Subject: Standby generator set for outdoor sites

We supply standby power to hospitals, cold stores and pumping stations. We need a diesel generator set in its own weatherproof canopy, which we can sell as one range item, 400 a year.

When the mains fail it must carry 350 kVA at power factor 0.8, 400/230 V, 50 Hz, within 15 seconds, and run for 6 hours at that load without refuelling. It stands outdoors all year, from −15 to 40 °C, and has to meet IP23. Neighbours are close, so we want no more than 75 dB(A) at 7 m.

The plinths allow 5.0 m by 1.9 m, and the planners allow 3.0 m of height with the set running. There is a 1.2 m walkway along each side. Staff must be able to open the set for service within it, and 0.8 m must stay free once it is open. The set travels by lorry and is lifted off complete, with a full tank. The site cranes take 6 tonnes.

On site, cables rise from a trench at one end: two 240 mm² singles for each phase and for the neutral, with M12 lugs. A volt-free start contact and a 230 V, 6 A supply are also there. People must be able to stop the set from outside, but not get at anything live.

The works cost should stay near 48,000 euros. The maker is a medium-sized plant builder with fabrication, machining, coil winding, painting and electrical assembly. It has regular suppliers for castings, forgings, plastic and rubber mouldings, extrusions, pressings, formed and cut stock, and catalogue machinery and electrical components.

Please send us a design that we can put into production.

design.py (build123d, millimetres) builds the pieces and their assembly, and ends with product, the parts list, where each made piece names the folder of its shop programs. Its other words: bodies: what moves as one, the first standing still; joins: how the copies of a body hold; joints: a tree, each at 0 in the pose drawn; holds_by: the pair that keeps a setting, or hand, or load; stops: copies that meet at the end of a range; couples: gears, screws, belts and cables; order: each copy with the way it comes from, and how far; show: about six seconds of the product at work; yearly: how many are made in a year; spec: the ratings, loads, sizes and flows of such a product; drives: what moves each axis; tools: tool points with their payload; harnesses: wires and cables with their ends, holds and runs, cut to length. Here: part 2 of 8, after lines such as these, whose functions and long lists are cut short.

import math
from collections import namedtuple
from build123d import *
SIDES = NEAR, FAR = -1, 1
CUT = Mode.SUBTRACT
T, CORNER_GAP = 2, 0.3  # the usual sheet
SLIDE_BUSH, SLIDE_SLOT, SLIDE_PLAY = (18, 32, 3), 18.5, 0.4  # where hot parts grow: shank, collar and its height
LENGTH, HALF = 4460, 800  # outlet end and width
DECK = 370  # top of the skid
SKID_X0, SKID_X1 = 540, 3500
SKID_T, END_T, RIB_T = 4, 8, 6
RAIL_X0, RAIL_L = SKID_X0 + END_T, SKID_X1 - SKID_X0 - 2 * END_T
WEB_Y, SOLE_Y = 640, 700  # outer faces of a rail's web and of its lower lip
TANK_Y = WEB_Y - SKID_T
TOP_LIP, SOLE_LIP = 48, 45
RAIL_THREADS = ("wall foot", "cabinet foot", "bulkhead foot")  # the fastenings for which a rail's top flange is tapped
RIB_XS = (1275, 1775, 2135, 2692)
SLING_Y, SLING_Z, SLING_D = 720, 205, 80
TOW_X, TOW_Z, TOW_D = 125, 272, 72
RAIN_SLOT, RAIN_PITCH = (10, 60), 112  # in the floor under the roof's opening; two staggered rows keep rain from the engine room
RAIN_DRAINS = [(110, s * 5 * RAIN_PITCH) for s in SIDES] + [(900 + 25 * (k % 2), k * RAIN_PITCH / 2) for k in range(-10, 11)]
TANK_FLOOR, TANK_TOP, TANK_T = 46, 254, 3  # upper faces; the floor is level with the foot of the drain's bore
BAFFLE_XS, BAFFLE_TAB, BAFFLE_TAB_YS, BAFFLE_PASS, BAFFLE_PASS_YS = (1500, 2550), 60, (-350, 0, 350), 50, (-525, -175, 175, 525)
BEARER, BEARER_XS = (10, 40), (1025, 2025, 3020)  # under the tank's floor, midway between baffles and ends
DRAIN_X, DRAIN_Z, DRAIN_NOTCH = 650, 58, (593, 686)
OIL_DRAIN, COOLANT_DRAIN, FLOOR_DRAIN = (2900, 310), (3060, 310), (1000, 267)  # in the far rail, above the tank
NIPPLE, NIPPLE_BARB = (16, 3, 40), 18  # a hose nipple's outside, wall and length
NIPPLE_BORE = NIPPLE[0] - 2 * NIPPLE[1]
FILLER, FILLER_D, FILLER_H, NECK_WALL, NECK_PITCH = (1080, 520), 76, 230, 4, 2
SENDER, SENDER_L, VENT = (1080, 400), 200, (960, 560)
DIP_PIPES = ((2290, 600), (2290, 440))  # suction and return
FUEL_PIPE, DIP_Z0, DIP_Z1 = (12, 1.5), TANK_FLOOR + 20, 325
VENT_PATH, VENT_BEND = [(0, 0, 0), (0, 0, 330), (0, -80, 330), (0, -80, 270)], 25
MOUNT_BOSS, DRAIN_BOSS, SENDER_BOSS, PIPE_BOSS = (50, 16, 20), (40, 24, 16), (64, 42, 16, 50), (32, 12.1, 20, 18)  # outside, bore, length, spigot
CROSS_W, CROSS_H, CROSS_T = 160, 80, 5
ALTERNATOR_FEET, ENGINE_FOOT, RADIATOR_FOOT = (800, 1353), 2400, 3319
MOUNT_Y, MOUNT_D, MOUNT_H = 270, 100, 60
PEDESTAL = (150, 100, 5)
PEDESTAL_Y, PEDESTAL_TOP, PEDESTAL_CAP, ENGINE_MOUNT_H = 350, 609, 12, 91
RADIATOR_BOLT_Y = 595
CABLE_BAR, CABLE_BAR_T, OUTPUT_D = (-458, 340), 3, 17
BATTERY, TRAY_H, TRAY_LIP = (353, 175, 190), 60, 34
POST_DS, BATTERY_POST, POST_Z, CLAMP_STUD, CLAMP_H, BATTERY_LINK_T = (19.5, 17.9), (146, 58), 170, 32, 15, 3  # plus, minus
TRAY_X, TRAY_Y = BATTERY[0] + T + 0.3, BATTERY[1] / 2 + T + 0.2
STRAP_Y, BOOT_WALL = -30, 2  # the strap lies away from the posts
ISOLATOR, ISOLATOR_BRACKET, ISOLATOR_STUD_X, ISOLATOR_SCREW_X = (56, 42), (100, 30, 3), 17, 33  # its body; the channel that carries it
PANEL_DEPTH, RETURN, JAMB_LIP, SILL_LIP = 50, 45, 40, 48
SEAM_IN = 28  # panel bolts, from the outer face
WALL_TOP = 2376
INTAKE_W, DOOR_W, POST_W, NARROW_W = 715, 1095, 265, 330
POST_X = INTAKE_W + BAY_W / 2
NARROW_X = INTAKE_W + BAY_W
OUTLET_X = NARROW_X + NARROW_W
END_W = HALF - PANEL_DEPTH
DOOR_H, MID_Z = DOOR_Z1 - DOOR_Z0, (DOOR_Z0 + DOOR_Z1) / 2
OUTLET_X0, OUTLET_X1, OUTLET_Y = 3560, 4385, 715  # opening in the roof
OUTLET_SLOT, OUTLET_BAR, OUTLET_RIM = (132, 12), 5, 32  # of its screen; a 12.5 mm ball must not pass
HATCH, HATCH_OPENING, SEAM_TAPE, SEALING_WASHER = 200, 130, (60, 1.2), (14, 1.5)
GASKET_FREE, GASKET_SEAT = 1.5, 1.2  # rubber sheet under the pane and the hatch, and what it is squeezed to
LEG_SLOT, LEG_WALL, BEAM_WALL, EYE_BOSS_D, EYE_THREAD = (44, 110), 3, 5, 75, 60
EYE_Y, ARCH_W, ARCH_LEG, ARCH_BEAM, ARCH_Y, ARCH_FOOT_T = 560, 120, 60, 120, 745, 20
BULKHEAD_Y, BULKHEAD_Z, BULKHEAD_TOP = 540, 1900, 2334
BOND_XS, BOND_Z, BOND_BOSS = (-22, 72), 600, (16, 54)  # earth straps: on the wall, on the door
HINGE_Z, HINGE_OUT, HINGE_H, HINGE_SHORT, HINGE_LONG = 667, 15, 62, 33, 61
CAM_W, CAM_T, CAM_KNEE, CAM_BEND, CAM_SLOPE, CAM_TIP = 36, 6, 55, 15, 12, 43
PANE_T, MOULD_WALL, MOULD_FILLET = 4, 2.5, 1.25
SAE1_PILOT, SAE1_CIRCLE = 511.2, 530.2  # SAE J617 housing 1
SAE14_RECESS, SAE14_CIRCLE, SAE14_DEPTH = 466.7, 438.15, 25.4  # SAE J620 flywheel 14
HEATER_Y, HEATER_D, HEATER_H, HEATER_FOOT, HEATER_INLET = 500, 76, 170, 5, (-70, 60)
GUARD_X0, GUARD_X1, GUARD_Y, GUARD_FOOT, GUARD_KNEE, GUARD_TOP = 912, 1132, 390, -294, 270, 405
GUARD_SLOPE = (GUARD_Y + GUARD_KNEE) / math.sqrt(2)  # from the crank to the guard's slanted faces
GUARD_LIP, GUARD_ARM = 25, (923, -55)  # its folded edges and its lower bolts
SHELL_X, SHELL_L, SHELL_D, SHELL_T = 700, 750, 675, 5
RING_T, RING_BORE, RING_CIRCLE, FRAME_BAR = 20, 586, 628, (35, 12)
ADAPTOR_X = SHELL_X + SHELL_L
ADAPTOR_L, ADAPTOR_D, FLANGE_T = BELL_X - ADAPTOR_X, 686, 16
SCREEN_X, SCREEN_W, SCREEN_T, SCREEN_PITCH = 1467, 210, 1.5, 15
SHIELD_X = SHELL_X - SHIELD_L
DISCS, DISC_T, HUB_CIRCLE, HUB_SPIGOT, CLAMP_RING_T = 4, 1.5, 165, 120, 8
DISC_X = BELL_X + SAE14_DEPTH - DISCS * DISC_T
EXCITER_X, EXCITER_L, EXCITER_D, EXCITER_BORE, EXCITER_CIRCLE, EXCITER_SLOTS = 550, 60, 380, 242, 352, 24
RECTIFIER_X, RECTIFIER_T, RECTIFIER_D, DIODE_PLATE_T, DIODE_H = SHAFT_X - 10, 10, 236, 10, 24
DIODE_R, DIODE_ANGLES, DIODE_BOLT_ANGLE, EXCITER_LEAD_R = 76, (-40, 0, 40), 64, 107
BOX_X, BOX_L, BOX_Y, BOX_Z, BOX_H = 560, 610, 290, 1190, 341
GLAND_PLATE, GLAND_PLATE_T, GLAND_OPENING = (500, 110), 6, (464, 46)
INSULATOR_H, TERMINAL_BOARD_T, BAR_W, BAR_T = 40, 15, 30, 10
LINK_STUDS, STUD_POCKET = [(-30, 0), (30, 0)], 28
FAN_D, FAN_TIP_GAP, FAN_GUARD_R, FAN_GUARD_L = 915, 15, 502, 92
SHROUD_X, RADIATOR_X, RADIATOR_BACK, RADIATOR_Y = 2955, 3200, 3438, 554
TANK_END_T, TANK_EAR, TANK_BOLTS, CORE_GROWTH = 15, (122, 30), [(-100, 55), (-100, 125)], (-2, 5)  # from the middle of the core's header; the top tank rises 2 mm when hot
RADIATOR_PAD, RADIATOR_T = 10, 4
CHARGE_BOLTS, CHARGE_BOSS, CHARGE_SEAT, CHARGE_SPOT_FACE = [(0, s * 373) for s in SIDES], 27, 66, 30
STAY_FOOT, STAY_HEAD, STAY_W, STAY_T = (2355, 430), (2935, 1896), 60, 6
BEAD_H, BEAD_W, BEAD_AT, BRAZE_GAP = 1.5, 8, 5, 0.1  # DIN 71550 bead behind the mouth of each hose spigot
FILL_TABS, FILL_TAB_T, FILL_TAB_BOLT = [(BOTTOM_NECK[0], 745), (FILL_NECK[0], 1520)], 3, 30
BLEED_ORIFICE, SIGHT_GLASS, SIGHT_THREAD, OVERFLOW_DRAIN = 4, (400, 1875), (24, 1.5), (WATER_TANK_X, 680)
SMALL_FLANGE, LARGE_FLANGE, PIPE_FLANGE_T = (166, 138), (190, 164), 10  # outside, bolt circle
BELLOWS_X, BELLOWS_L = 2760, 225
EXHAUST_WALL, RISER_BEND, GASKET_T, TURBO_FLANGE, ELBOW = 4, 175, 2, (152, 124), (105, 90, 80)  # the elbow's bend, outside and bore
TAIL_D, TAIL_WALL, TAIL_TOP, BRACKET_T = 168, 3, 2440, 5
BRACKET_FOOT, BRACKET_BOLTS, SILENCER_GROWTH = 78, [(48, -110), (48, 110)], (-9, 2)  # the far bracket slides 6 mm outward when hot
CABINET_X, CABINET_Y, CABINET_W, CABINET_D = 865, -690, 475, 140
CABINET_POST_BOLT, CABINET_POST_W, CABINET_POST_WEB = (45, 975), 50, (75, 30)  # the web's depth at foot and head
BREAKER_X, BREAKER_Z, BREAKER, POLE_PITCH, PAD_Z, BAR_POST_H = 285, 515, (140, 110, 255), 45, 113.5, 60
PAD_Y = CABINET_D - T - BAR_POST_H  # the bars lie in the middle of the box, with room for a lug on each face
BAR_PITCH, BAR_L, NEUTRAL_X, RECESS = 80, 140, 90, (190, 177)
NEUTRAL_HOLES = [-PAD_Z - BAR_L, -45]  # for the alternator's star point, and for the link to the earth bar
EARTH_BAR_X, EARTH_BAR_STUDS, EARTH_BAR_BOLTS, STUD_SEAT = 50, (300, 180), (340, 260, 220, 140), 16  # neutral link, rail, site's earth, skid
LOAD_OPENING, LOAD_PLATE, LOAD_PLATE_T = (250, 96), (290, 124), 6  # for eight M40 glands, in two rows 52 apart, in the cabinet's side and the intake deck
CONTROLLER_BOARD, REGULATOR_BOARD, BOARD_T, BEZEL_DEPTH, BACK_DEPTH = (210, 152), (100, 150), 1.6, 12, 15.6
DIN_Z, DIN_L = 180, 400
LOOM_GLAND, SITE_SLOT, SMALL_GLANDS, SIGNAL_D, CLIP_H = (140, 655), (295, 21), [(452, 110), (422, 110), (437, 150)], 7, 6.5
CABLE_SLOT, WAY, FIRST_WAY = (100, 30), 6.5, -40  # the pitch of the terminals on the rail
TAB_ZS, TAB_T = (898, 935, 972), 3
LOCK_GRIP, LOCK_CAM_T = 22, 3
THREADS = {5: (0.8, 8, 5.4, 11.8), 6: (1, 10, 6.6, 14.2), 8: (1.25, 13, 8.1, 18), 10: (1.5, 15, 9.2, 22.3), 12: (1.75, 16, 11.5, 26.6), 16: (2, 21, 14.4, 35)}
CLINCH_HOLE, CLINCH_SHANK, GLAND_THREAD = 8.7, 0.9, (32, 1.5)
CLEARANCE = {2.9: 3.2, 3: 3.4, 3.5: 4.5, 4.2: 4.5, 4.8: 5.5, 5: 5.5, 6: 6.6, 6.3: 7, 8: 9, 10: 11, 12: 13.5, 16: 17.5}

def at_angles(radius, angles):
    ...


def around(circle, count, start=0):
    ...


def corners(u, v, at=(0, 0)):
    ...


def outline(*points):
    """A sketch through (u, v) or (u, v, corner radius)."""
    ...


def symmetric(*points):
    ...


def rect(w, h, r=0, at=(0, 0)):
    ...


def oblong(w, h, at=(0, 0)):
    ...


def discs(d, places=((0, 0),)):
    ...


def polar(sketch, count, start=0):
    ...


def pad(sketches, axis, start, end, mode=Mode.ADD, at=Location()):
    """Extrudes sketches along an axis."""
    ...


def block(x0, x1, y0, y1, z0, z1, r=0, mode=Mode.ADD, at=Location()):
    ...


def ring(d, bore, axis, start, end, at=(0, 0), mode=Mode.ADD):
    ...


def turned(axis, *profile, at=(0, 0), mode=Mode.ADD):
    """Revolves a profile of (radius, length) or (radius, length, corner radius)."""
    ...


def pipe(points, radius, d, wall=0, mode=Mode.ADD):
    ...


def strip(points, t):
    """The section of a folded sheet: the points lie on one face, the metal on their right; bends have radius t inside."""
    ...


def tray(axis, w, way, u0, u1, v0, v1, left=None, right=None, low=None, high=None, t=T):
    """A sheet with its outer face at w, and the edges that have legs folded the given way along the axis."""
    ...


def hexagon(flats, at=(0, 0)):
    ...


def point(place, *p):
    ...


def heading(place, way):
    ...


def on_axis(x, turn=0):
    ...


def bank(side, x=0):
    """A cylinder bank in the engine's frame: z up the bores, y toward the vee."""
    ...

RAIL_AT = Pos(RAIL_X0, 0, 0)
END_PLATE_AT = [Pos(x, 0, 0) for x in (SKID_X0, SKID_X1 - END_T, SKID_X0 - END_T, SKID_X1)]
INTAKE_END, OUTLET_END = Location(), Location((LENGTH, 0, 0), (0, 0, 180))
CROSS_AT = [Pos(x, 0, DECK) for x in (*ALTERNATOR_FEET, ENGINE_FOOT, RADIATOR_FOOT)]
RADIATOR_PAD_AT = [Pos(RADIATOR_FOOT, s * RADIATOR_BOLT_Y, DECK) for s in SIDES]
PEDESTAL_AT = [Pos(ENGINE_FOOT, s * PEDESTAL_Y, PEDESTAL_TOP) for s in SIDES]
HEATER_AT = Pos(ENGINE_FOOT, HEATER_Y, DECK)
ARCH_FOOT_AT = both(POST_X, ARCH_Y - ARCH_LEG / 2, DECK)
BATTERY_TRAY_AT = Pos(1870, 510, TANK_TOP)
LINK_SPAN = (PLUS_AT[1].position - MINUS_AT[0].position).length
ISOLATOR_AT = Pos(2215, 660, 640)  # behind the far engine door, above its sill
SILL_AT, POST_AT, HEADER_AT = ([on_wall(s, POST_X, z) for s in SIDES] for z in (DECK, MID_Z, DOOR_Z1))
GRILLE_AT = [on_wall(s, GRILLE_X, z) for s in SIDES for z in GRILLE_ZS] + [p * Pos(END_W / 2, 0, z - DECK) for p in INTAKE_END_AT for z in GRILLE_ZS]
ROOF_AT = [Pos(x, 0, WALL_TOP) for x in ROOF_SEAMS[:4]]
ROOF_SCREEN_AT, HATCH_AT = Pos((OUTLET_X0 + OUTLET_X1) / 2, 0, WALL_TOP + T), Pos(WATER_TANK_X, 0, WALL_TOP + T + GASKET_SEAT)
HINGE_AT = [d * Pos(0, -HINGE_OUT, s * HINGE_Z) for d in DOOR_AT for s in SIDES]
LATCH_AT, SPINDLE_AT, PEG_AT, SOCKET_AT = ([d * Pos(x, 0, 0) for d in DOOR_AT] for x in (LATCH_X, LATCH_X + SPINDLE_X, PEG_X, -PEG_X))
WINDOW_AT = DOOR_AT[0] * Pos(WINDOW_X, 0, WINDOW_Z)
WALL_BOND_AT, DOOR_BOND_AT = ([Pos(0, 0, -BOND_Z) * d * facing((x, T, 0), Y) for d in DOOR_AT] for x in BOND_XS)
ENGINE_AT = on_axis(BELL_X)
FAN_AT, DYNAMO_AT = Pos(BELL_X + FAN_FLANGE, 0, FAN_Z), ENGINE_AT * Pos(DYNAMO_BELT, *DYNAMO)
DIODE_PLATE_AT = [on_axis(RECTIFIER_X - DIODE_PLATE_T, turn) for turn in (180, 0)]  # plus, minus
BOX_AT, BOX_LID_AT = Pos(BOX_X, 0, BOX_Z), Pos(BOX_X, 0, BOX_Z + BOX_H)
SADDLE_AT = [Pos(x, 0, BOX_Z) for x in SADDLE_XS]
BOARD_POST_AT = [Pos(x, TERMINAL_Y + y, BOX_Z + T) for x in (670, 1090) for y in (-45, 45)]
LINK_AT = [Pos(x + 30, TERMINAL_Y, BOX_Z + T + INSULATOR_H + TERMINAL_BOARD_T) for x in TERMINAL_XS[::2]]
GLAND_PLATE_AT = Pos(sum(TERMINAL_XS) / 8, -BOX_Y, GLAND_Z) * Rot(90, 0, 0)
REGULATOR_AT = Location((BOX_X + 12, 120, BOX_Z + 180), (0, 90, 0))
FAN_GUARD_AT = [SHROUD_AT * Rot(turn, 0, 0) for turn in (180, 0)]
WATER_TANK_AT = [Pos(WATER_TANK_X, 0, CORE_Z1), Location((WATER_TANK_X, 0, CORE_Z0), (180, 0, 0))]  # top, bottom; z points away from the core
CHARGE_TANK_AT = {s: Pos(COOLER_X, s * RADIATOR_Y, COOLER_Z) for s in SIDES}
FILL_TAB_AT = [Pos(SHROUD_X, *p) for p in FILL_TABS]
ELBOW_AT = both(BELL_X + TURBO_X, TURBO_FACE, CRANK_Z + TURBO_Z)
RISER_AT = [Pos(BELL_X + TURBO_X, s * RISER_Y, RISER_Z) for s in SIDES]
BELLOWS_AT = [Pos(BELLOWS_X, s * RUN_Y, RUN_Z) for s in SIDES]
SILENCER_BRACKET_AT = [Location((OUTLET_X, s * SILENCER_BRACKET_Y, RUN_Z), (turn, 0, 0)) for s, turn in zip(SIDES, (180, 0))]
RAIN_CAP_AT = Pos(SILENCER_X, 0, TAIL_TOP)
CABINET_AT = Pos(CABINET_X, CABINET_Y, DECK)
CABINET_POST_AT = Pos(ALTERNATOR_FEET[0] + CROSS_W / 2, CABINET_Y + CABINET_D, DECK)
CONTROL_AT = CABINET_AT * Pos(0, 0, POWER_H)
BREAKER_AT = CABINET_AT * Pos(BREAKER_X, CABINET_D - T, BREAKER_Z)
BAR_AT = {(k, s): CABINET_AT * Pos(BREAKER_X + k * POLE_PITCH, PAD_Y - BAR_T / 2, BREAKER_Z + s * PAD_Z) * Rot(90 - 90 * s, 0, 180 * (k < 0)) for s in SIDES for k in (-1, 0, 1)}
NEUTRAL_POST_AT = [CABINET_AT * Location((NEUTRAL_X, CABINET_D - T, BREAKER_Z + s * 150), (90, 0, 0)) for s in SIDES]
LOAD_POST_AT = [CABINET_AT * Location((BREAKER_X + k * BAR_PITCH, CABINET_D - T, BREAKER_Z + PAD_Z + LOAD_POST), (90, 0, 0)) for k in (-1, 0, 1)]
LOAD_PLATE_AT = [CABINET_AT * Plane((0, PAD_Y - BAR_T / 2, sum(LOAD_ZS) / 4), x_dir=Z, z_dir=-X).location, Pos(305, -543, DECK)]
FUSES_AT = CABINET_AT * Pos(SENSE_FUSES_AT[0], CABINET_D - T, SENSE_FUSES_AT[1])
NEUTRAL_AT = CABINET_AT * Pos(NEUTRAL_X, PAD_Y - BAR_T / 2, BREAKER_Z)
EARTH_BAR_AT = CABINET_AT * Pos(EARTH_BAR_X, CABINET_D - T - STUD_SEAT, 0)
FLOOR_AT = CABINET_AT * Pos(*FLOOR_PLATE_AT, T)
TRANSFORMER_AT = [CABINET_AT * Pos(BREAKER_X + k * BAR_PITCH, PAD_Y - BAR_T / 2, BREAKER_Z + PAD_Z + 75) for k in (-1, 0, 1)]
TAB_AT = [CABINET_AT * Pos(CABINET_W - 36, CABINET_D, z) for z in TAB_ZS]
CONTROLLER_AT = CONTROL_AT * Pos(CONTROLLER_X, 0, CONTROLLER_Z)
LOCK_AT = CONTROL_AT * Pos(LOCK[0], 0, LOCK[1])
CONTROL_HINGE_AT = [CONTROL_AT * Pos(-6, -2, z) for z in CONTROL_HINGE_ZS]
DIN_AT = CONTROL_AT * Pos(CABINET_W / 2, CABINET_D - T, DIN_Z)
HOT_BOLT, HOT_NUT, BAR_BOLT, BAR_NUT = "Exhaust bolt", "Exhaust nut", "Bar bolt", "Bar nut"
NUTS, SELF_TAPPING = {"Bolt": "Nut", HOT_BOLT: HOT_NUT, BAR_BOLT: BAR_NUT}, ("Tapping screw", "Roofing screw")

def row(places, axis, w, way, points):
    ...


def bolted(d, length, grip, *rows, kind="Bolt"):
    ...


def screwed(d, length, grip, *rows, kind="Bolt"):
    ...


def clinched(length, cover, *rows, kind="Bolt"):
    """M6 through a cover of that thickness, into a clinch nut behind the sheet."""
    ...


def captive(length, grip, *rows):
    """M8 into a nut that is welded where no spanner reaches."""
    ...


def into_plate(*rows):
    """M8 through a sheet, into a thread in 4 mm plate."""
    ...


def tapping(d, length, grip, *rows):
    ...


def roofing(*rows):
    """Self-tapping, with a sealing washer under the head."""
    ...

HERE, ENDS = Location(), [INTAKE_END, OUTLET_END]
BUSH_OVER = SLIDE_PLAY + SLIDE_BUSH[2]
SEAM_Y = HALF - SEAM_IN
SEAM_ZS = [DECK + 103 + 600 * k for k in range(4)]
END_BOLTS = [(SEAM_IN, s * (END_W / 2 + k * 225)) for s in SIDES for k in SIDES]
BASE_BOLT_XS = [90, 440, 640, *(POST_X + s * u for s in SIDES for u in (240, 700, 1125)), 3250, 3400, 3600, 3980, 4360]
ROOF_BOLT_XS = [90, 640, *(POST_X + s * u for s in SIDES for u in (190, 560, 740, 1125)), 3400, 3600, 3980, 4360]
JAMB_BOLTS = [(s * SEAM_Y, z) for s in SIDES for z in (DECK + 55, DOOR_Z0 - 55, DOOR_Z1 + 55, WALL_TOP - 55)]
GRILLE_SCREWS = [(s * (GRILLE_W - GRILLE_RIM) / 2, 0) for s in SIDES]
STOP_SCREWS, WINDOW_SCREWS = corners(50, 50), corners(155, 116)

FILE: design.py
BOARD_SCREWS, BEZEL_SCREWS, REGULATOR_SCREWS = corners(94, 44), corners(117, 60), corners(45, 70)
LOAD_PLATE_SCREWS, GLAND_PLATE_SCREWS, FLOOR_PLATE_SCREWS = corners(135, 42), corners(230, 42), corners(167, 26)
OUTLET_SCREWS = [(s * (OUTLET_X1 - OUTLET_X0 + OUTLET_RIM) / 2, y) for s in SIDES for y in (-660, -220, 220, 660)] + [(0, s * (OUTLET_Y + OUTLET_RIM / 2)) for s in SIDES]
FAN_GUARD_BOLTS = [p for p in around(2 * FAN_GUARD_R + 44, 4, 45) if p[1] > 0]

FASTENINGS = {
    "overhang": bolted(12, 30, 2 * END_T, row([Pos(SKID_X0, 0, 0), Location((SKID_X1, 0, 0), (0, 0, 180))], "X", -END_T, 1, [(s * 662, z) for s in SIDES for z in (60, 170, 295)])),
    "arch": screwed(12, 45, ARCH_FOOT_T + SKID_T, row(ARCH_FOOT_AT, "Z", ARCH_FOOT_T, -1, corners(115, 26, (0, 16)))),
    "wall foot": into_plate(row(HERE, "Z", DECK + T, -1, [(x, s * SEAM_Y) for s in SIDES for x in BASE_BOLT_XS]), row(ENDS, "Z", DECK + T, -1, END_BOLTS)),
    "wall seam": bolted(8, 16, 2 * T, row(HERE, "X", INTAKE_W + T, -1, JAMB_BOLTS), row(HERE, "X", NARROW_X - T, 1, JAMB_BOLTS),
                        row(HERE, "X", OUTLET_X + T, -1, [(s * SEAM_Y, z) for s in SIDES for z in SEAM_ZS]),
                        *(row(POST_AT, "Z", s * (DOOR_H / 2 - T), s, [(-80, SEAM_IN), (80, SEAM_IN)]) for s in SIDES)),
    "end seam": bolted(8, 16, 2 * T, *(row(ENDS, "Y", y - way * T, way, [(SEAM_IN, z) for z in SEAM_ZS]) for y, way in ((-END_W, -1), (0, 1), (END_W, 1)))),
    "bulkhead side": bolted(8, 16, 2 * T, *(row(HERE, "Y", s * (END_W - T), s, [(OUTLET_X - SEAM_IN, z) for z in (585, 1135, 1685, 2120)]) for s in SIDES)),
    "bulkhead head": bolted(8, 16, 2 * T, row(HERE, "Z", BULKHEAD_Z + T, -1, [(OUTLET_X - SEAM_IN, s * 690) for s in SIDES])),
    "bulkhead foot": into_plate(row(HERE, "Z", DECK + T, -1, [(OUTLET_X - SEAM_IN, s * 690) for s in SIDES])),
    "roof": roofing(row(HERE, "Z", WALL_TOP + T, -1, [(x, s * SEAM_Y) for s in SIDES for x in ROOF_BOLT_XS]), row(ENDS, "Z", WALL_TOP + T, -1, END_BOLTS)),
    "roof seam": bolted(8, 16, 2 * T, row(ROOF_AT[1:], "X", -T, 1, [(y, -22) for y in (-660, -220, 220, 660)])),
    "roof screen": roofing(row(ROOF_SCREEN_AT, "Z", T, -1, OUTLET_SCREWS)),
    "hatch": clinched(12, T + GASKET_SEAT, row(HATCH_AT, "Z", T, -1, corners(HATCH / 2 - 18, HATCH / 2 - 18))),
    "grille": tapping(4.2, 13, T + MOULD_WALL, row(GRILLE_AT, "Y", T + MOULD_WALL, -1, GRILLE_SCREWS)),
    "stop dish": tapping(3.5, 9.5, T, row(POST_AT[0], "Y", T, -1, STOP_SCREWS)),
    "window": tapping(3.5, 9.5, T, row(WINDOW_AT, "Y", T, -1, WINDOW_SCREWS)),
    "hinge to wall": screwed(6, 12, T, row(HINGE_AT, "Y", HINGE_OUT + T, -1, [(-22, -18), (-22, 18)])),
    "hinge to door": screwed(6, 12, T, row(HINGE_AT, "Y", HINGE_OUT + T, -1, [(50, -18), (50, 18)])),
    "latch": screwed(5, 10, T, row(LATCH_AT, "Y", T, -1, corners(50, 36))),
    "cam": screwed(6, 12, CAM_T, row(SPINDLE_AT, "Y", PANEL_DEPTH + CAM_T, -1, [(0, 0)])),
    "peg": screwed(6, 12, T, row(PEG_AT, "Y", T, -1, [(0, 0)])),
    "wall bond": screwed(6, 12, 0, row(WALL_BOND_AT, "Z", BOND_BOSS[1], -1, [(0, 0)])),
    "door bond": screwed(6, 12, 0, row(DOOR_BOND_AT, "Z", BOND_BOSS[1], -1, [(0, 0)])),
    "socket": screwed(6, 12, T, row(SOCKET_AT, "Y", T, -1, [(0, 0)])),
    "engine mount": screwed(12, 25, 8, row(PEDESTAL_AT, "Z", 8, -1, corners(50, 72))),
    "engine foot": screwed(16, 40, 20, row(PEDESTAL_AT, "Z", ENGINE_MOUNT_H + 20, -1, [(-70, 0), (70, 0)])),
    "heater": captive(20, HEATER_FOOT + CROSS_T, row(HEATER_AT, "Z", HEATER_FOOT, -1, [(s * 40, s * 40) for s in SIDES])),
    "bell": screwed(10, 40, FLANGE_T, row(ENGINE_AT, "X", -FLANGE_T, 1, around(SAE1_CIRCLE, 12, 15))),
    "flywheel": screwed(12, 25, DISCS * DISC_T, row(on_axis(DISC_X), "X", 0, 1, around(SAE14_CIRCLE, 8, 22.5))),
    "hub": screwed(16, 40, DISCS * DISC_T + CLAMP_RING_T, row(on_axis(DISC_X), "X", DISCS * DISC_T + CLAMP_RING_T, -1, around(HUB_CIRCLE, 8, 22.5))),
    "adaptor": screwed(12, 30, FLANGE_T, row(on_axis(ADAPTOR_X), "X", FLANGE_T, -1, around(RING_CIRCLE, 12, 15))),
    "end shield": screwed(12, 30, FLANGE_T, row(on_axis(SHELL_X), "X", -FLANGE_T, 1, around(RING_CIRCLE, 12, 15))),
    "exciter": screwed(12, 80, EXCITER_L, row(on_axis(EXCITER_X), "X", 0, 1, around(EXCITER_CIRCLE, 4))),
    "rectifier": screwed(8, 25, RECTIFIER_T, row(on_axis(RECTIFIER_X), "X", 0, 1, around(40, 2))),
    "diode plate": bolted(6, 30, DIODE_PLATE_T + RECTIFIER_T, row(DIODE_PLATE_AT, "X", 0, 1, at_angles(DIODE_R, (-DIODE_BOLT_ANGLE, DIODE_BOLT_ANGLE)))),
    "screen": screwed(6, 10, SCREEN_T, row([on_axis(SCREEN_X, a) for a in (-120, -60, 60, 120)], "Z", ADAPTOR_D / 2 + SCREEN_T, -1, [(SCREEN_W / 2, 0)])),
    "cowl": screwed(6, 10, SCREEN_T, row([on_axis(SHIELD_X, a) for a in (-120, -60, 60, 120)], "Z", SHELL_D / 2, -1, [(14, 0)])),
    "terminal box": screwed(8, 16, T, row(SADDLE_AT, "Z", T, -1, [(0, -230), (0, 230)])),
    "box lid": clinched(12, T, row(BOX_LID_AT, "Z", T, -1, [(x, s * (BOX_Y - 16)) for x in (60, BOX_L / 2, BOX_L - 60) for s in SIDES])),
    "board post": screwed(8, 16, T, row(BOARD_POST_AT, "Z", -T, 1, [(0, 0)])),
    "terminal board": screwed(8, 25, TERMINAL_BOARD_T, row(BOARD_POST_AT, "Z", INSULATOR_H + TERMINAL_BOARD_T, -1, [(0, 0)])),
    "link": bolted(12, 40, BAR_T, row(LINK_AT, "Z", 0, 1, LINK_STUDS), kind=BAR_BOLT),
    "link foot": screwed(8, 25, TERMINAL_BOARD_T, row(LINK_AT, "Z", -TERMINAL_BOARD_T, 1, [(0, 0)])),
    "gland plate": tapping(4.8, 13, GLAND_PLATE_T, row(GLAND_PLATE_AT, "Z", GLAND_PLATE_T, -1, GLAND_PLATE_SCREWS)),
    "regulator": screwed(3, 6, BOARD_T, row(REGULATOR_AT, "Z", BOARD_T, -1, REGULATOR_SCREWS), kind="Pan screw"),
    "belt guard": screwed(8, 20, T, row([ENGINE_AT * bank(s, GUARD_X0 + 24) for s in SIDES], "Z", GUARD_SLOPE, -1, [(0, 35), (0, 80)]),
                          *(row(ENGINE_AT, "Y", s * GUARD_Y, -s, [GUARD_ARM]) for s in SIDES)),
    "guard seam": bolted(8, 16, 2 * T, row(ENGINE_AT, "Y", -T, 1, [(GUARD_X1 - 56, GUARD_TOP + 14)])),
    "fan": screwed(10, 25, 6, row(FAN_AT, "X", 6, -1, around(90, 6))),
    "fan guard": clinched(12, 4, row(FAN_GUARD_AT, "X", -4, 1, FAN_GUARD_BOLTS)),
    "fill tab": clinched(12, FILL_TAB_T, row(FILL_TAB_AT, "X", -FILL_TAB_T, 1, [(FILL_TAB_BOLT, 0)])),
    "shroud": into_plate(row(HERE, "X", RADIATOR_X - T, 1, [(s * (RADIATOR_Y + 22), z) for s in SIDES for z in (640, 860, 1740)])),
    "charge tank": bolted(10, 80, CHARGE_SEAT + T, *(row(CHARGE_TANK_AT[s], "Y", s * CHARGE_SEAT, -s, CHARGE_BOLTS) for s in SIDES)),
    "radiator foot": screwed(16, 40, RADIATOR_T + RADIATOR_PAD + CROSS_T, row(RADIATOR_PAD_AT, "Z", RADIATOR_PAD + RADIATOR_T, -1, [(0, 0)])),
    "bottom tank": screwed(10, 25, RADIATOR_T, *(row(WATER_TANK_AT[1], "Y", s * (RADIATOR_Y + RADIATOR_T), -s, TANK_BOLTS) for s in SIDES)),
    "top tank": screwed(10, 25, RADIATOR_T + BUSH_OVER, *(row(WATER_TANK_AT[0], "Y", s * (RADIATOR_Y + RADIATOR_T + BUSH_OVER), -s, TANK_BOLTS[:1]) for s in SIDES)),
    "stay": bolted(12, 30, 2 * STAY_T, *(row(HERE, "Y", s * (RADIATOR_Y + 2 * STAY_T), -s, [STAY_FOOT, STAY_HEAD]) for s in SIDES)),
    "turbo": screwed(8, 25, PIPE_FLANGE_T + GASKET_T, row(ELBOW_AT, "Y", -PIPE_FLANGE_T - GASKET_T, 1, around(TURBO_FLANGE[1], 6)), kind=HOT_BOLT),
    "riser": bolted(8, 35, 2 * PIPE_FLANGE_T + GASKET_T, row(RISER_AT, "Z", PIPE_FLANGE_T, -1, around(SMALL_FLANGE[1], 4, 45)), kind=HOT_BOLT),
    "bellows in": bolted(10, 35, 2 * PIPE_FLANGE_T + GASKET_T, row(BELLOWS_AT, "X", -PIPE_FLANGE_T, 1, around(LARGE_FLANGE[1], 4, 45)), kind=HOT_BOLT),
    "bellows out": bolted(10, 35, 2 * PIPE_FLANGE_T + GASKET_T, row(BELLOWS_AT, "X", BELLOWS_L + PIPE_FLANGE_T, -1, around(LARGE_FLANGE[1], 4, 45)), kind=HOT_BOLT),
    "silencer": bolted(10, 25, BRACKET_T + T, row(SILENCER_BRACKET_AT[0], "X", BRACKET_T, -1, BRACKET_BOLTS)),
    "silencer slide": bolted(10, 25, BRACKET_T + BUSH_OVER + T, row(SILENCER_BRACKET_AT[1], "X", BRACKET_T + BUSH_OVER, -1, BRACKET_BOLTS)),
    "rain cap": bolted(8, 20, 10, row(RAIN_CAP_AT, "Y", -5, 1, [(TAIL_D / 2 + 16, -20)])),
    "cabinet foot": into_plate(row(CABINET_AT, "Z", T, -1, [(x, 28) for x in (50, 190, 375)])),
    "cabinet heel": captive(20, T + CROSS_T, row(CABINET_AT, "Z", T, -1, [(432, 105)])),
    "cabinet post": into_plate(row(CABINET_AT, "Y", CABINET_D - T, 1, [CABINET_POST_BOLT])),
    "control box": bolted(8, 16, 2 * T, row(CONTROL_AT, "Z", T, -1, corners(190, 25, (CABINET_W / 2, 85)))),
    "cover": clinched(12, T, row(CABINET_AT, "Y", 0, 1, corners(CABINET_W / 2 - 15, 261, (CABINET_W / 2, 609))), kind="Pan screw"),
    "breaker": screwed(5, 16, T, row(BREAKER_AT, "Y", T, -1, corners(POLE_PITCH / 2, 90))),
    "bar": screwed(10, 20, BAR_T, row(CABINET_AT, "Y", PAD_Y - BAR_T, 1, [(BREAKER_X + k * POLE_PITCH, BREAKER_Z + s * PAD_Z) for k, s in BAR_AT]), kind=BAR_BOLT),
    "lug": bolted(10, 40, BAR_T, row(CABINET_AT, "Y", PAD_Y - BAR_T, 1, [(BREAKER_X + k * BAR_PITCH, BREAKER_Z - PAD_Z - BAR_L) for k in (-1, 0, 1)]), row(NEUTRAL_AT, "Y", -BAR_T / 2, 1, [(0, NEUTRAL_HOLES[0])]), kind=BAR_BOLT),
    "neutral link": screwed(10, 20, 0, row(NEUTRAL_AT, "Y", -BAR_T / 2, 1, [(0, NEUTRAL_HOLES[1])]), kind=BAR_BOLT),
    "earth lug": screwed(10, 20, 0, row(EARTH_BAR_AT, "Y", -BAR_T, 1, [(0, z) for z in EARTH_BAR_BOLTS]), kind=BAR_BOLT),
    "floor plate": tapping(4.8, 13, GLAND_PLATE_T, row(FLOOR_AT, "Z", GLAND_PLATE_T, -1, FLOOR_PLATE_SCREWS)),
    "transformer": screwed(5, 10, 1, row(TRANSFORMER_AT, "Y", -BAR_T / 2 - 10, 1, [(-8, 37), (8, 37)]), kind="Pan screw"),
    "earth tab": bolted(5, 16, TAB_T + T, row(TAB_AT, "Y", TAB_T, -1, [(0, 0)])),
    "neutral post": screwed(8, 16, T, row(NEUTRAL_POST_AT, "Z", -T, 1, [(0, 0)])),
    "neutral bar": screwed(8, 20, BAR_T, row(NEUTRAL_POST_AT, "Z", BAR_POST_H + BAR_T, -1, [(0, 0)])),
    "load post": screwed(8, 16, T, row(LOAD_POST_AT, "Z", -T, 1, [(0, 0)])),
    "load bar": screwed(8, 20, BAR_T, row(LOAD_POST_AT, "Z", BAR_POST_H + BAR_T, -1, [(0, 0)])),
    "load plate": tapping(4.8, 13, LOAD_PLATE_T, row(LOAD_PLATE_AT[0], "Z", LOAD_PLATE_T, -1, LOAD_PLATE_SCREWS)),
    "deck plate": screwed(5, 16, LOAD_PLATE_T, row(LOAD_PLATE_AT[1], "Z", LOAD_PLATE_T, -1, LOAD_PLATE_SCREWS)),
    "sense fuses": screwed(5, 10, T, row(FUSES_AT, "Y", T, -1, [(0, -25), (0, 25)])),
    "din rail": tapping(4.8, 13, 1, row(DIN_AT, "Y", -1, 1, [(s * (DIN_L / 2 - 12.5), 0) for s in SIDES])),
    "hinge to box": clinched(16, 9, row(CONTROL_HINGE_AT, "X", -3, 1, [(40, 0)]), kind="Pan screw"),
    "hinge to lid": screwed(5, 10, T, row(CONTROL_HINGE_AT, "Y", 2 + T, -1, [(18, 0)])),
    "lock cam": screwed(5, 10, LOCK_CAM_T, row(LOCK_AT, "Y", LOCK_GRIP + LOCK_CAM_T, -1, [(0, 0)])),
    "bezel": tapping(2.9, 9.5, T, row(CONTROLLER_AT, "Y", T, -1, BEZEL_SCREWS)),
    "controller": tapping(2.9, 13, BOARD_T + MOULD_WALL, row(CONTROLLER_AT, "Y", BOARD_T + MOULD_WALL, -1, BOARD_SCREWS)),
    "battery strap": bolted(8, 16, 2 * T, row(BATTERY_TRAY_AT, "Z", TRAY_H + T, -1, [(s * (TRAY_X + 20), STRAP_Y) for s in SIDES])),
    "isolator": screwed(6, 12, ISOLATOR_BRACKET[2], row(ISOLATOR_AT, "Y", ISOLATOR_BRACKET[2], -1, [(s * ISOLATOR_SCREW_X, 0) for s in SIDES])),
}


def spots_in(places, name):
    """A fastening's spots in a piece's own frame, for all its copies."""
    found = {}
    for place in places if isinstance(places, list) else [places]:
        back = place.inverse()
        for p, way in FASTENINGS[name].spots:
            p, way = point(back, p), heading(back, way)
            found[tuple(round(v, 2) for v in (*p, *way))] = p, way
    return list(found.values())


def drill(piece, bores):
    box = piece.part.bounding_box(optimal=False)
    inside = lambda b: all(lo < top and hi > low for lo, hi, low, top in zip(b.min, b.max, box.min, box.max))
    if bores := [b for b in bores if inside(b.bounding_box())]:
        add(bores, mode=CUT)


def bolt_holes(piece, places, *names):
    """Clearance holes wherever these fastenings pass through the piece."""
    drill(piece, [Solid.make_cylinder(CLEARANCE[FASTENINGS[n].d] / 2, FASTENINGS[n].grip + 1, Plane(p - way * 0.5, z_dir=way)) for n in names for p, way in spots_in(places, n)])

def tapped_holes(piece, places, name, beyond=4, drilled=False):
    """Threads for bolts, or pilot holes for tapping screws. drilled: a blind thread, whose core hole goes two pitches further."""
    f = FASTENINGS[name]
    deep = f.length - f.grip + beyond
    sizes = [(round(0.8 * f.d, 1) if f.kind in SELF_TAPPING else f.d, deep)] + ([(core_size(f.d), deep + 2 * THREADS[f.d][0])] if drilled else [])
    for d, depth in sizes:
        drill(piece, [Solid.make_cylinder(d / 2, depth, Plane(p + way * f.grip, z_dir=way)) for p, way in spots_in(places, name)])


def slide_slots(piece, places, name, along, travel):
    """Slots for the bushes of a fastening that slides; travel is how far the bush may go along the slot, each way."""
    for p, way in spots_in(places, name):
        slot = oblong(SLIDE_SLOT + travel[1] - travel[0], SLIDE_SLOT, (sum(travel) / 2, 0))
        drill(piece, [Solid.extrude(Plane(p, x_dir=along, z_dir=way) * slot, way * FASTENINGS[name].grip)])


def core_size(d):
    return round(d - THREADS[d][0], 1)


def clinch_holes(piece, places, *names):
    drill(piece, [Solid.make_cylinder(CLINCH_HOLE / 2, T + 1, Plane(p + way * (FASTENINGS[n].grip + CLINCH_SHANK + 0.5), z_dir=-way)) for n in names for p, way in spots_in(places, n)])


def make_bolt(d, length):
    """Flange bolt, DIN 6921; its locking teeth aren't drawn, and a bar bolt's captive conical washer is drawn as the flange"""
    _, flats, head, collar = THREADS[d]
    with BuildPart() as bolt:
        turned("Z", (0, -length), (d / 2, -length), (d / 2, 0), (collar / 2, 0), (collar / 2, 0.15 * d), (flats / 2 - 0.5, 0.3 * d), (0, 0.3 * d))
        pad(hexagon(flats), "Z", 0.1 * d, head)
    return bolt.part


def make_nut(d):
    """Flange nut, DIN 6923; a bar nut's captive conical washer is drawn as the flange"""
    _, flats, _, collar = THREADS[d]
    with BuildPart() as nut:
        ring(collar, 0, "Z", 0, 0.2 * d)
        pad(hexagon(flats), "Z", 0, d)
        ring(d, 0, "Z", 0, d, mode=CUT)
    return nut.part


def make_pan_screw(d, length):
    with BuildPart() as screw:
        turned("Z", (0, -length), (d / 2, -length), (d / 2, 0), (0.95 * d, 0), (0.95 * d, 0.55 * d), (0.65 * d, 0.8 * d), (0, 0.8 * d))
        pad(polar(rect(d, 0.2 * d), 4)[:2], "Z", 0.4 * d, d, CUT)
    return screw.part


def make_roofing_screw(d, length):
    """A button head on a bonded sealing washer."""
    washer, t = SEALING_WASHER
    with BuildPart() as screw:
        turned("Z", (0, t - length), (d / 2, t - length), (d / 2, 0), (washer / 2, 0), (washer / 2, t), (0.85 * d, t), (0.6 * d, t + 0.5 * d, 0.45 * d), (0, t + 0.5 * d))
        pad(hexagon(4), "Z", t + 0.15 * d, d, CUT)
    return screw.part


def make_weld_nut():
    """DIN 929 M8."""
    with BuildPart() as nut:
        pad(hexagon(14) - discs(8)[0], "Z", 0, 6.5)
    return nut.part


def make_clinch_nut():
    with BuildPart() as nut:
        turned("Z", (3, -CLINCH_SHANK), (CLINCH_HOLE / 2, -CLINCH_SHANK), (CLINCH_HOLE / 2, 0), (5.5, 0), (5.5, 4), (3, 4))
    return nut.part


def make_tube(d, wall, length):
    with BuildPart() as tube:
        ring(d, d - 2 * wall, "Z", 0, length)
    return tube.part


def bead_radius(d):
    return (d + BEAD_H + BRAZE_GAP) / 2


def make_wire_bead(d):
    """A ring of wire, brazed on behind a tube's mouth in place of a rolled bead"""
    with BuildPart() as bead:
        revolve(Plane.XZ * discs(BEAD_H, [(bead_radius(d), 0)])[0], Axis.Z)
    return bead.part


def make_nipple(collar=True):
    """Turned, with a barb behind its lead-in; it is welded by its collar, or without one in a hole."""
    r, length = NIPPLE[0] / 2, NIPPLE[2]
    foot = [(r + 3, 0), (r + 3, 4), (r, 4)] if collar else [(r, 0)]
    with BuildPart() as nipple:
        turned("Z", (NIPPLE_BORE / 2, 0), *foot, (r, length - 9), (NIPPLE_BARB / 2, length - 7), (r - 0.5, length), (NIPPLE_BORE / 2, length))
    return nipple.part


def make_boss(d, bore, length):
    with BuildPart() as boss:
        ring(d, bore, "Z", 0, length)
    return boss.part


def make_slide_bush(t):
    """Takes its bolt's whole load, and leaves a slotted plate of thickness t free to slide under its collar"""
    (shank, collar, high), bore = SLIDE_BUSH, CLEARANCE[10]
    with BuildPart() as bush:
        turned("Z", (bore / 2, 0), (shank / 2, 0), (shank / 2, t + SLIDE_PLAY), (collar / 2, t + SLIDE_PLAY), (collar / 2, t + SLIDE_PLAY + high), (bore / 2, t + SLIDE_PLAY + high))
    return bush.part


def make_weld_boss(d, bore, length, spigot=0):
    """Turned, with its free edge chamfered; a spigot locates it in a hole of the tank's top."""
    foot = [(bore / 2, -TANK_T), (spigot / 2, -TANK_T), (spigot / 2, 0)] if spigot else [(bore / 2, 0)]
    with BuildPart() as boss:
        turned("Z", *foot, (d / 2, 0), (d / 2, length - 1), (d / 2 - 1, length), (bore / 2, length))
    return boss.part


def make_neck(d, length):
    """A filler neck, threaded for its cap."""
    with BuildPart() as neck:
        ring(d, d - 2 * NECK_WALL, "Z", 0, length)
        chamfer(neck.edges().group_by(Axis.Z)[-1].sort_by(SortBy.RADIUS)[-1], 1.5)
    return neck.part


# ---------------------------------------------------------------- skid and fuel tank

def cable_slot(more=0, at=(0, 0)):
    return oblong(CABLE_SLOT[0] + 2 * more, CABLE_SLOT[1] + 2 * more, at)


def make_rail(side):
    with BuildPart() as rail:
        pad(strip([(-HALF, DECK - TOP_LIP), (-HALF, DECK), (-TANK_Y, DECK), (-TANK_Y, 0), (-SOLE_Y, 0), (-SOLE_Y, SOLE_LIP)], SKID_T), "X", 0, RAIL_L)
        if side == FAR:
            mirror(about=Plane.XZ, mode=Mode.REPLACE)
            pad(discs(NIPPLE_BORE, [OVERFLOW_DRAIN]), "Z", DECK - SKID_T, DECK, CUT, RAIL_AT.inverse())
            pad(discs(NIPPLE_BORE, [OIL_DRAIN, COOLANT_DRAIN]) + discs(DRAIN_BOSS[1], [FLOOR_DRAIN]), "Y", TANK_Y, WEB_Y, CUT, RAIL_AT.inverse())
        else:
            block(*(x - RAIL_X0 for x in DRAIN_NOTCH), -SOLE_Y, 12 - SOLE_Y, 0, SOLE_LIP, mode=CUT)  # lets a socket reach the drain plug
            pad(discs(DRAIN_BOSS[1], [(DRAIN_X - RAIL_X0, DRAIN_Z)]), "Y", -WEB_Y, -TANK_Y, CUT)
            pad(cable_slot(1.5, SITE_SLOT), "Z", -SKID_T, 0, CUT, RAIL_AT.inverse() * CABINET_AT)
        bolt_holes(rail, RAIL_AT, "arch")
        for name in RAIL_THREADS:
            tapped_holes(rail, RAIL_AT, name)
    return rail.part


def make_end_plate():
    with BuildPart() as plate:
        pad(symmetric((SOLE_Y, 0), (SOLE_Y, SOLE_LIP), (HALF, 215, 20), (HALF, DECK)), "X", 0, END_T)
        pad(discs(SLING_D, [(s * SLING_Y, SLING_Z) for s in SIDES]), "X", 0, END_T, CUT)
        bolt_holes(plate, END_PLATE_AT[0], "overhang")
    return plate.part


def make_rib():
    """Carries the rail's top flange; y = 0 on the web."""
    top, reach = DECK - SKID_T, WEB_Y - HALF + 10
    with BuildPart() as rib:
        pad(outline((0, SKID_T + 8), (0, top - 8), (-8, top), (reach, top), (reach, DECK - TOP_LIP), (-50, SOLE_LIP), (-50, SKID_T), (-8, SKID_T)), "X", -RIB_T / 2, RIB_T / 2)
    return rib.part


def make_tank_plate(top):
    with BuildPart() as plate:
        block(0, RAIL_L, -TANK_Y, TANK_Y, -TANK_T, 0)
        if top:
            pad(discs(FILLER_D - 2 * NECK_WALL, [FILLER]) + discs(SENDER_BOSS[3] + 0.5, [SENDER]) + discs(PIPE_BOSS[3] + 0.5, [*DIP_PIPES, VENT]), "Z", -TANK_T, 0, CUT, RAIL_AT.inverse())
            pad([rect(TANK_T + 0.4, BAFFLE_TAB + 0.4, at=(x + TANK_T / 2, y)) for x in BAFFLE_XS for y in BAFFLE_TAB_YS], "Z", -TANK_T, 0, CUT, RAIL_AT.inverse())
    return plate.part


def make_tank_baffle():
    """A beam from rail to rail under which the floor hangs; its tabs are welded into the top's slots, and its notches let fuel and air pass"""
    high, snipe = TANK_TOP - TANK_T - TANK_FLOOR, 6
    with BuildPart() as baffle:
        pad(symmetric((TANK_Y - snipe, 0), (TANK_Y, snipe), (TANK_Y, high - snipe), (TANK_Y - snipe, high)), "X", 0, TANK_T)
        pad([rect(BAFFLE_TAB, TANK_T, at=(y, high + TANK_T / 2)) for y in BAFFLE_TAB_YS], "X", 0, TANK_T)
        pad(discs(100, [(y, high / 2) for y in BAFFLE_TAB_YS]) + discs(BAFFLE_PASS, [(y, z) for y in BAFFLE_PASS_YS for z in (0, high)]), "X", 0, TANK_T, CUT)
    return baffle.part


def make_tank_bearer():
    with BuildPart() as bearer:
        pad(rect(*BEARER, at=(0, -BEARER[1] / 2)), "Y", -TANK_Y, TANK_Y)
    return bearer.part


def hollow_section(w, h, wall):
    return rect(w, h, 2 * wall) - rect(w - 2 * wall, h - 2 * wall, wall)


def make_cross_member():
    w = CROSS_W / 2
    with BuildPart() as member:
        pad(strip([(-w, -CROSS_H), (-w, 0), (w, 0), (w, -CROSS_H)], CROSS_T), "Y", -TANK_Y, TANK_Y)
        pad(discs(CLEARANCE[16], [(0, s * y) for s in SIDES for y in (MOUNT_Y, RADIATOR_BOLT_Y)]), "Z", -CROSS_T, 0, CUT)
        bolt_holes(member, CROSS_AT, "cabinet heel", "heater")
    return member.part


def make_pedestal():
    with BuildPart() as pedestal:
        pad(hollow_section(*PEDESTAL), "Z", DECK - PEDESTAL_TOP, -PEDESTAL_CAP)
    return pedestal.part


def make_cable_bar():
    """Between two cross members; each output cable is tied to the bridge between two slots"""
    x0, x1 = ALTERNATOR_FEET[0] + CROSS_W / 2 - CABINET_X, ALTERNATOR_FEET[1] - CROSS_W / 2 - CABINET_X
    places = [NEUTRAL_X, NEUTRAL_X + BAR_PITCH / 2] + [BREAKER_X + k * BAR_PITCH / 2 for k in range(-3, 4)]
    with BuildPart() as bar:
        block(x0, x1, 0, CABLE_BAR_T, -45, 20)
        pad([rect(20, 14, 3, (x, 0)) if x < x1 - 20 else rect(8, 14, 3, (x - 7, 0)) for x in places], "Y", 0, CABLE_BAR_T, CUT)
    return bar.part


def make_cabinet_post():
    """A tapered angle on the first cross member's side, which takes a push on the cabinet's top"""
    (foot, head), low, high = CABINET_POST_WEB, -CROSS_H, CABINET_POST_BOLT[1] + 20
    with BuildPart() as post:
        pad(strip([(CABINET_POST_W, 0), (0, 0), (0, foot)], SKID_T), "Z", low, high)
        pad(outline((foot, 0), (foot, high), (head, high)), "X", 0, SKID_T, CUT)
        tapped_holes(post, CABINET_POST_AT, "cabinet post")
    return post.part


def make_pedestal_cap():
    with BuildPart() as cap:
        pad(rect(186, 176, 8), "Z", -PEDESTAL_CAP, 0)
        pad(discs(20), "Z", -PEDESTAL_CAP, 0, CUT)
        tapped_holes(cap, PEDESTAL_AT[0], "engine mount")
    return cap.part


def make_stay_lug():
    with BuildPart() as lug:
        pad(outline((-22, DECK - STAY_FOOT[1]), (70, DECK - STAY_FOOT[1]), (22, 26, 15), (-22, 26, 15)), "Y", -STAY_T / 2, STAY_T / 2)
        pad(discs(CLEARANCE[12]), "Y", -STAY_T, STAY_T, CUT)
    return lug.part


def make_deck(intake):
    """The floor of an overhang; x = 0 at the canopy's end. The load's cables leave through the intake's, and rain through the outlet's."""
    lip, length, place = [(0, TOP_LIP)], *((SKID_X0, INTAKE_END) if intake else (LENGTH - SKID_X1, OUTLET_END))
    with BuildPart() as deck:
        tray("Z", DECK, -1, 0, length - END_T, -HALF, HALF, lip, None, lip, lip, t=SKID_T)
        tapped_holes(deck, place, "wall foot")
        if intake:
            pad(rect(*LOAD_OPENING, 10), "Z", -SKID_T, 0, CUT, LOAD_PLATE_AT[1])
            tapped_holes(deck, place, "deck plate")
        else:
            pad([oblong(*RAIN_SLOT, p) for p in RAIN_DRAINS], "Z", DECK - SKID_T, DECK, CUT)
    return deck.part


def make_load_plate():
    """Not magnetic; the installer drills and taps it for the glands of the load's cables"""
    with BuildPart() as plate:
        pad(rect(*LOAD_PLATE, 6) - discs(CLEARANCE[5], LOAD_PLATE_SCREWS), "Z", 0, LOAD_PLATE_T)
    return plate.part


def make_gusset(length, heel, foot):
    root, top = length - END_T, DECK - SKID_T
    with BuildPart() as gusset:
        pad(outline((24, top), (24, 242, 45), (length - heel, foot), (root, foot), (root, top)), "Y", -RIB_T / 2, RIB_T / 2)
        pad(discs(TOW_D, [(TOW_X, TOW_Z)]), "Y", -RIB_T, RIB_T, CUT)
    return gusset.part


def make_drain_plug():
    """DIN 910 M24 x 1.5; its 2 mm copper ring is drawn with the collar"""
    with BuildPart() as plug:
        turned("Z", (0, -12), (12, -12), (12, 0), (14.5, 0), (14.5, 6), (0, 6))
        pad(hexagon(22), "Z", 6, 15)
    return plug.part


def make_earth_stud():
    with BuildPart() as stud:
        turned("Z", (0, 0), (14, 0), (14, STUD_SEAT - 1), (13, STUD_SEAT), (3.8, STUD_SEAT), (3.8, 19), (5, 19), (5, 39), (4, 40), (0, 40))
    return stud.part


def make_vent_pipe():
    with BuildPart() as vent:
        pipe(VENT_PATH, VENT_BEND, *FUEL_PIPE)
    return vent.part


def make_cap(d):
    """A screw cap; z = 0 on the neck's rim."""
    with BuildPart() as cap:
        turned("Z", (0, 0), (d / 2, 0), (d / 2, -16), (d / 2 + 6, -16), (d / 2 + 6, 8, 3), (0, 8))
        pad(oblong(d, 12), "Z", 8, 20)
    return cap.part


def make_level_sender():
    with BuildPart() as sender:
        turned("Z", (0, -SENDER_L), (17, -SENDER_L), (17, 30 - SENDER_L), (6, 30 - SENDER_L), (6, -16), (21, -16), (21, 0), (28, 0), (28, 22, 4), (0, 22))
    return sender.part


def make_battery_tray():
    wall, lipped = [(0, TRAY_H)], [(0, TRAY_H - T), (-TRAY_LIP, TRAY_H - T)]
    with BuildPart() as pan:
        tray("Z", 0, 1, -TRAY_X, TRAY_X, -TRAY_Y, TRAY_Y, lipped, lipped, wall, wall)
        bolt_holes(pan, BATTERY_TRAY_AT, "battery strap")
    return pan.part


def make_battery_strap():
    half = [(-TRAY_X - TRAY_LIP, TRAY_H + T), (-TRAY_X - T, TRAY_H + T), (-TRAY_X - T, BATTERY[2] + 2 * T)]
    with BuildPart() as strap:
        pad(strip(half + [(-x, z) for x, z in half[::-1]], T), "Y", STRAP_Y - 20, STRAP_Y + 20)
        bolt_holes(strap, BATTERY_TRAY_AT, "battery strap")
    return strap.part


def make_battery():
    """A starter battery with EN 50342 taper posts"""
    length, width, top = BATTERY
    with BuildPart() as battery:
        pad(rect(length, width, 8), "Z", 0, top)
        chamfer(battery.edges().group_by(Axis.Z)[0], 2)
        for s, d in zip(SIDES, POST_DS):
            block(s * 110, s * length, 25, width, POST_Z, top, mode=CUT)
            turned("Z", (0, POST_Z), (d / 2, POST_Z), (d / 2 - 17 / 18, POST_Z + 17), (0, POST_Z + 17), at=(s * BATTERY_POST[0], BATTERY_POST[1]))
    return battery.part


def make_post_clamp(d):
    """A slit clamp for an EN 50342 post, with its pinch bolt and an M8 stud"""
    with BuildPart() as clamp:
        pad([*discs(30), rect(20, CLAMP_STUD + 38, 4, (0, CLAMP_STUD / 2 - 7))], "Z", 1, CLAMP_H)
        turned("Z", (0, 0), (d / 2, 0), (d / 2 - 1, 18), (0, 18), mode=CUT)
        block(-1.5, 1.5, -30, 0, 0, CLAMP_H, mode=CUT)
        ring(6, 0, "X", -17, 15, (-19, 8))
        for s in SIDES:
            pad(hexagon(10, (-19, 8)), "X", s * 10, s * 15)
        ring(8, 0, "Z", CLAMP_H, CLAMP_H + 18, (0, CLAMP_STUD))
    return clamp.part


def make_battery_link():
    """Puts the two batteries in series"""
    with BuildPart() as link:
        pad(oblong(LINK_SPAN + 25, 25, (LINK_SPAN / 2, 0)) - discs(CLEARANCE[8], [(0, 0), (LINK_SPAN, 0)]), "Z", 0, BATTERY_LINK_T)
    return link.part


def make_post_boot(lead=0, span=0):
    """Clips over one clamp, whose lead leaves toward that side, or over two that are linked"""
    inside, high, wall = lambda more: rect(span + 36 + 2 * more, 74 + 2 * more, 2 + more, (span / 2, 10)), CLAMP_H + 20, BOOT_WALL
    with BuildPart() as boot:
        pad(inside(wall), "Z", 0, high + wall)
        fillet(boot.edges().group_by(Axis.Z)[-1], 3)
        pad(inside(0), "Z", 0, high, CUT)
        pad([rect(3.1, 8, at=(x + s * 16.52, 0)) for x in {0, span} for s in SIDES], "Z", 0, high)  # ribs, which grip each clamp's ring
        if lead:
            pad(rect(22, 2 * (high - 3), 6, (CLAMP_STUD, 0)), "X", lead * 17, lead * 22, CUT)
    return boot.part


def make_isolator_bracket():
    """Its legs shield the key"""
    w, leg, t = ISOLATOR_BRACKET
    with BuildPart() as bracket:
        pad(strip([(w / 2, leg), (w / 2, 0), (-w / 2, 0), (-w / 2, leg)], t), "Z", DECK - ISOLATOR_AT.position.Z, 40)
        pad(discs(25), "Y", 0, t, CUT)
        bolt_holes(bracket, ISOLATOR_AT, "isolator")
    return bracket.part


def make_isolator():
    """Parts the batteries' minus from the engine; y = 0 on the bracket"""
    d, deep = ISOLATOR
    with BuildPart() as isolator:
        turned("Y", (0, -deep), (d / 2, -deep), (d / 2, 0), (12, 0), (12, 14), (6, 14), (6, 0), (0, 0))
        pad(oblong(2 * ISOLATOR_SCREW_X + 18, 24), "Y", -14, 0)
        pad(discs(10, [(s * ISOLATOR_STUD_X, 0) for s in SIDES]), "Y", -deep - 22, -deep)
        tapped_holes(isolator, ISOLATOR_AT, "isolator")
    return isolator.part


def make_isolator_key():
    with BuildPart() as key:
        pad(discs(11.8), "Y", 0, 16)
        pad(oblong(12, 50), "Y", 16, 36)
    return key.part


# ---------------------------------------------------------------- lifting arch

def make_arch_foot():
    with BuildPart() as foot:
        pad(rect(300, 98, 8, (0, 16)), "Z", 0, ARCH_FOOT_T)
        bolt_holes(foot, ARCH_FOOT_AT[0], "arch")
    return foot.part


def make_arch_doubler():
    """Under the rail's flange: it leads the lifting load from the bolts to the web and the two ribs"""
    length = RIB_XS[2] - RIB_XS[1] - RIB_T
    with BuildPart() as doubler:
        pad(rect(length, 110, at=((RIB_XS[1] + RIB_XS[2]) / 2 - POST_X, 16)), "Z", -SKID_T - ARCH_FOOT_T, -SKID_T)
        tapped_holes(doubler, ARCH_FOOT_AT[0], "arch")
    return doubler.part


def make_eye_boss():
    """Passes through the beam; it is threaded M36 from the top and drains through its foot."""
    with BuildPart() as boss:
        turned("Z", (19, 0), (EYE_BOSS_D / 2 - 1, 0), (EYE_BOSS_D / 2, 1), (EYE_BOSS_D / 2, ARCH_BEAM - 1), (EYE_BOSS_D / 2 - 1, ARCH_BEAM), (18, ARCH_BEAM), (18, ARCH_BEAM - EYE_THREAD), (19, ARCH_BEAM - EYE_THREAD))
    return boss.part
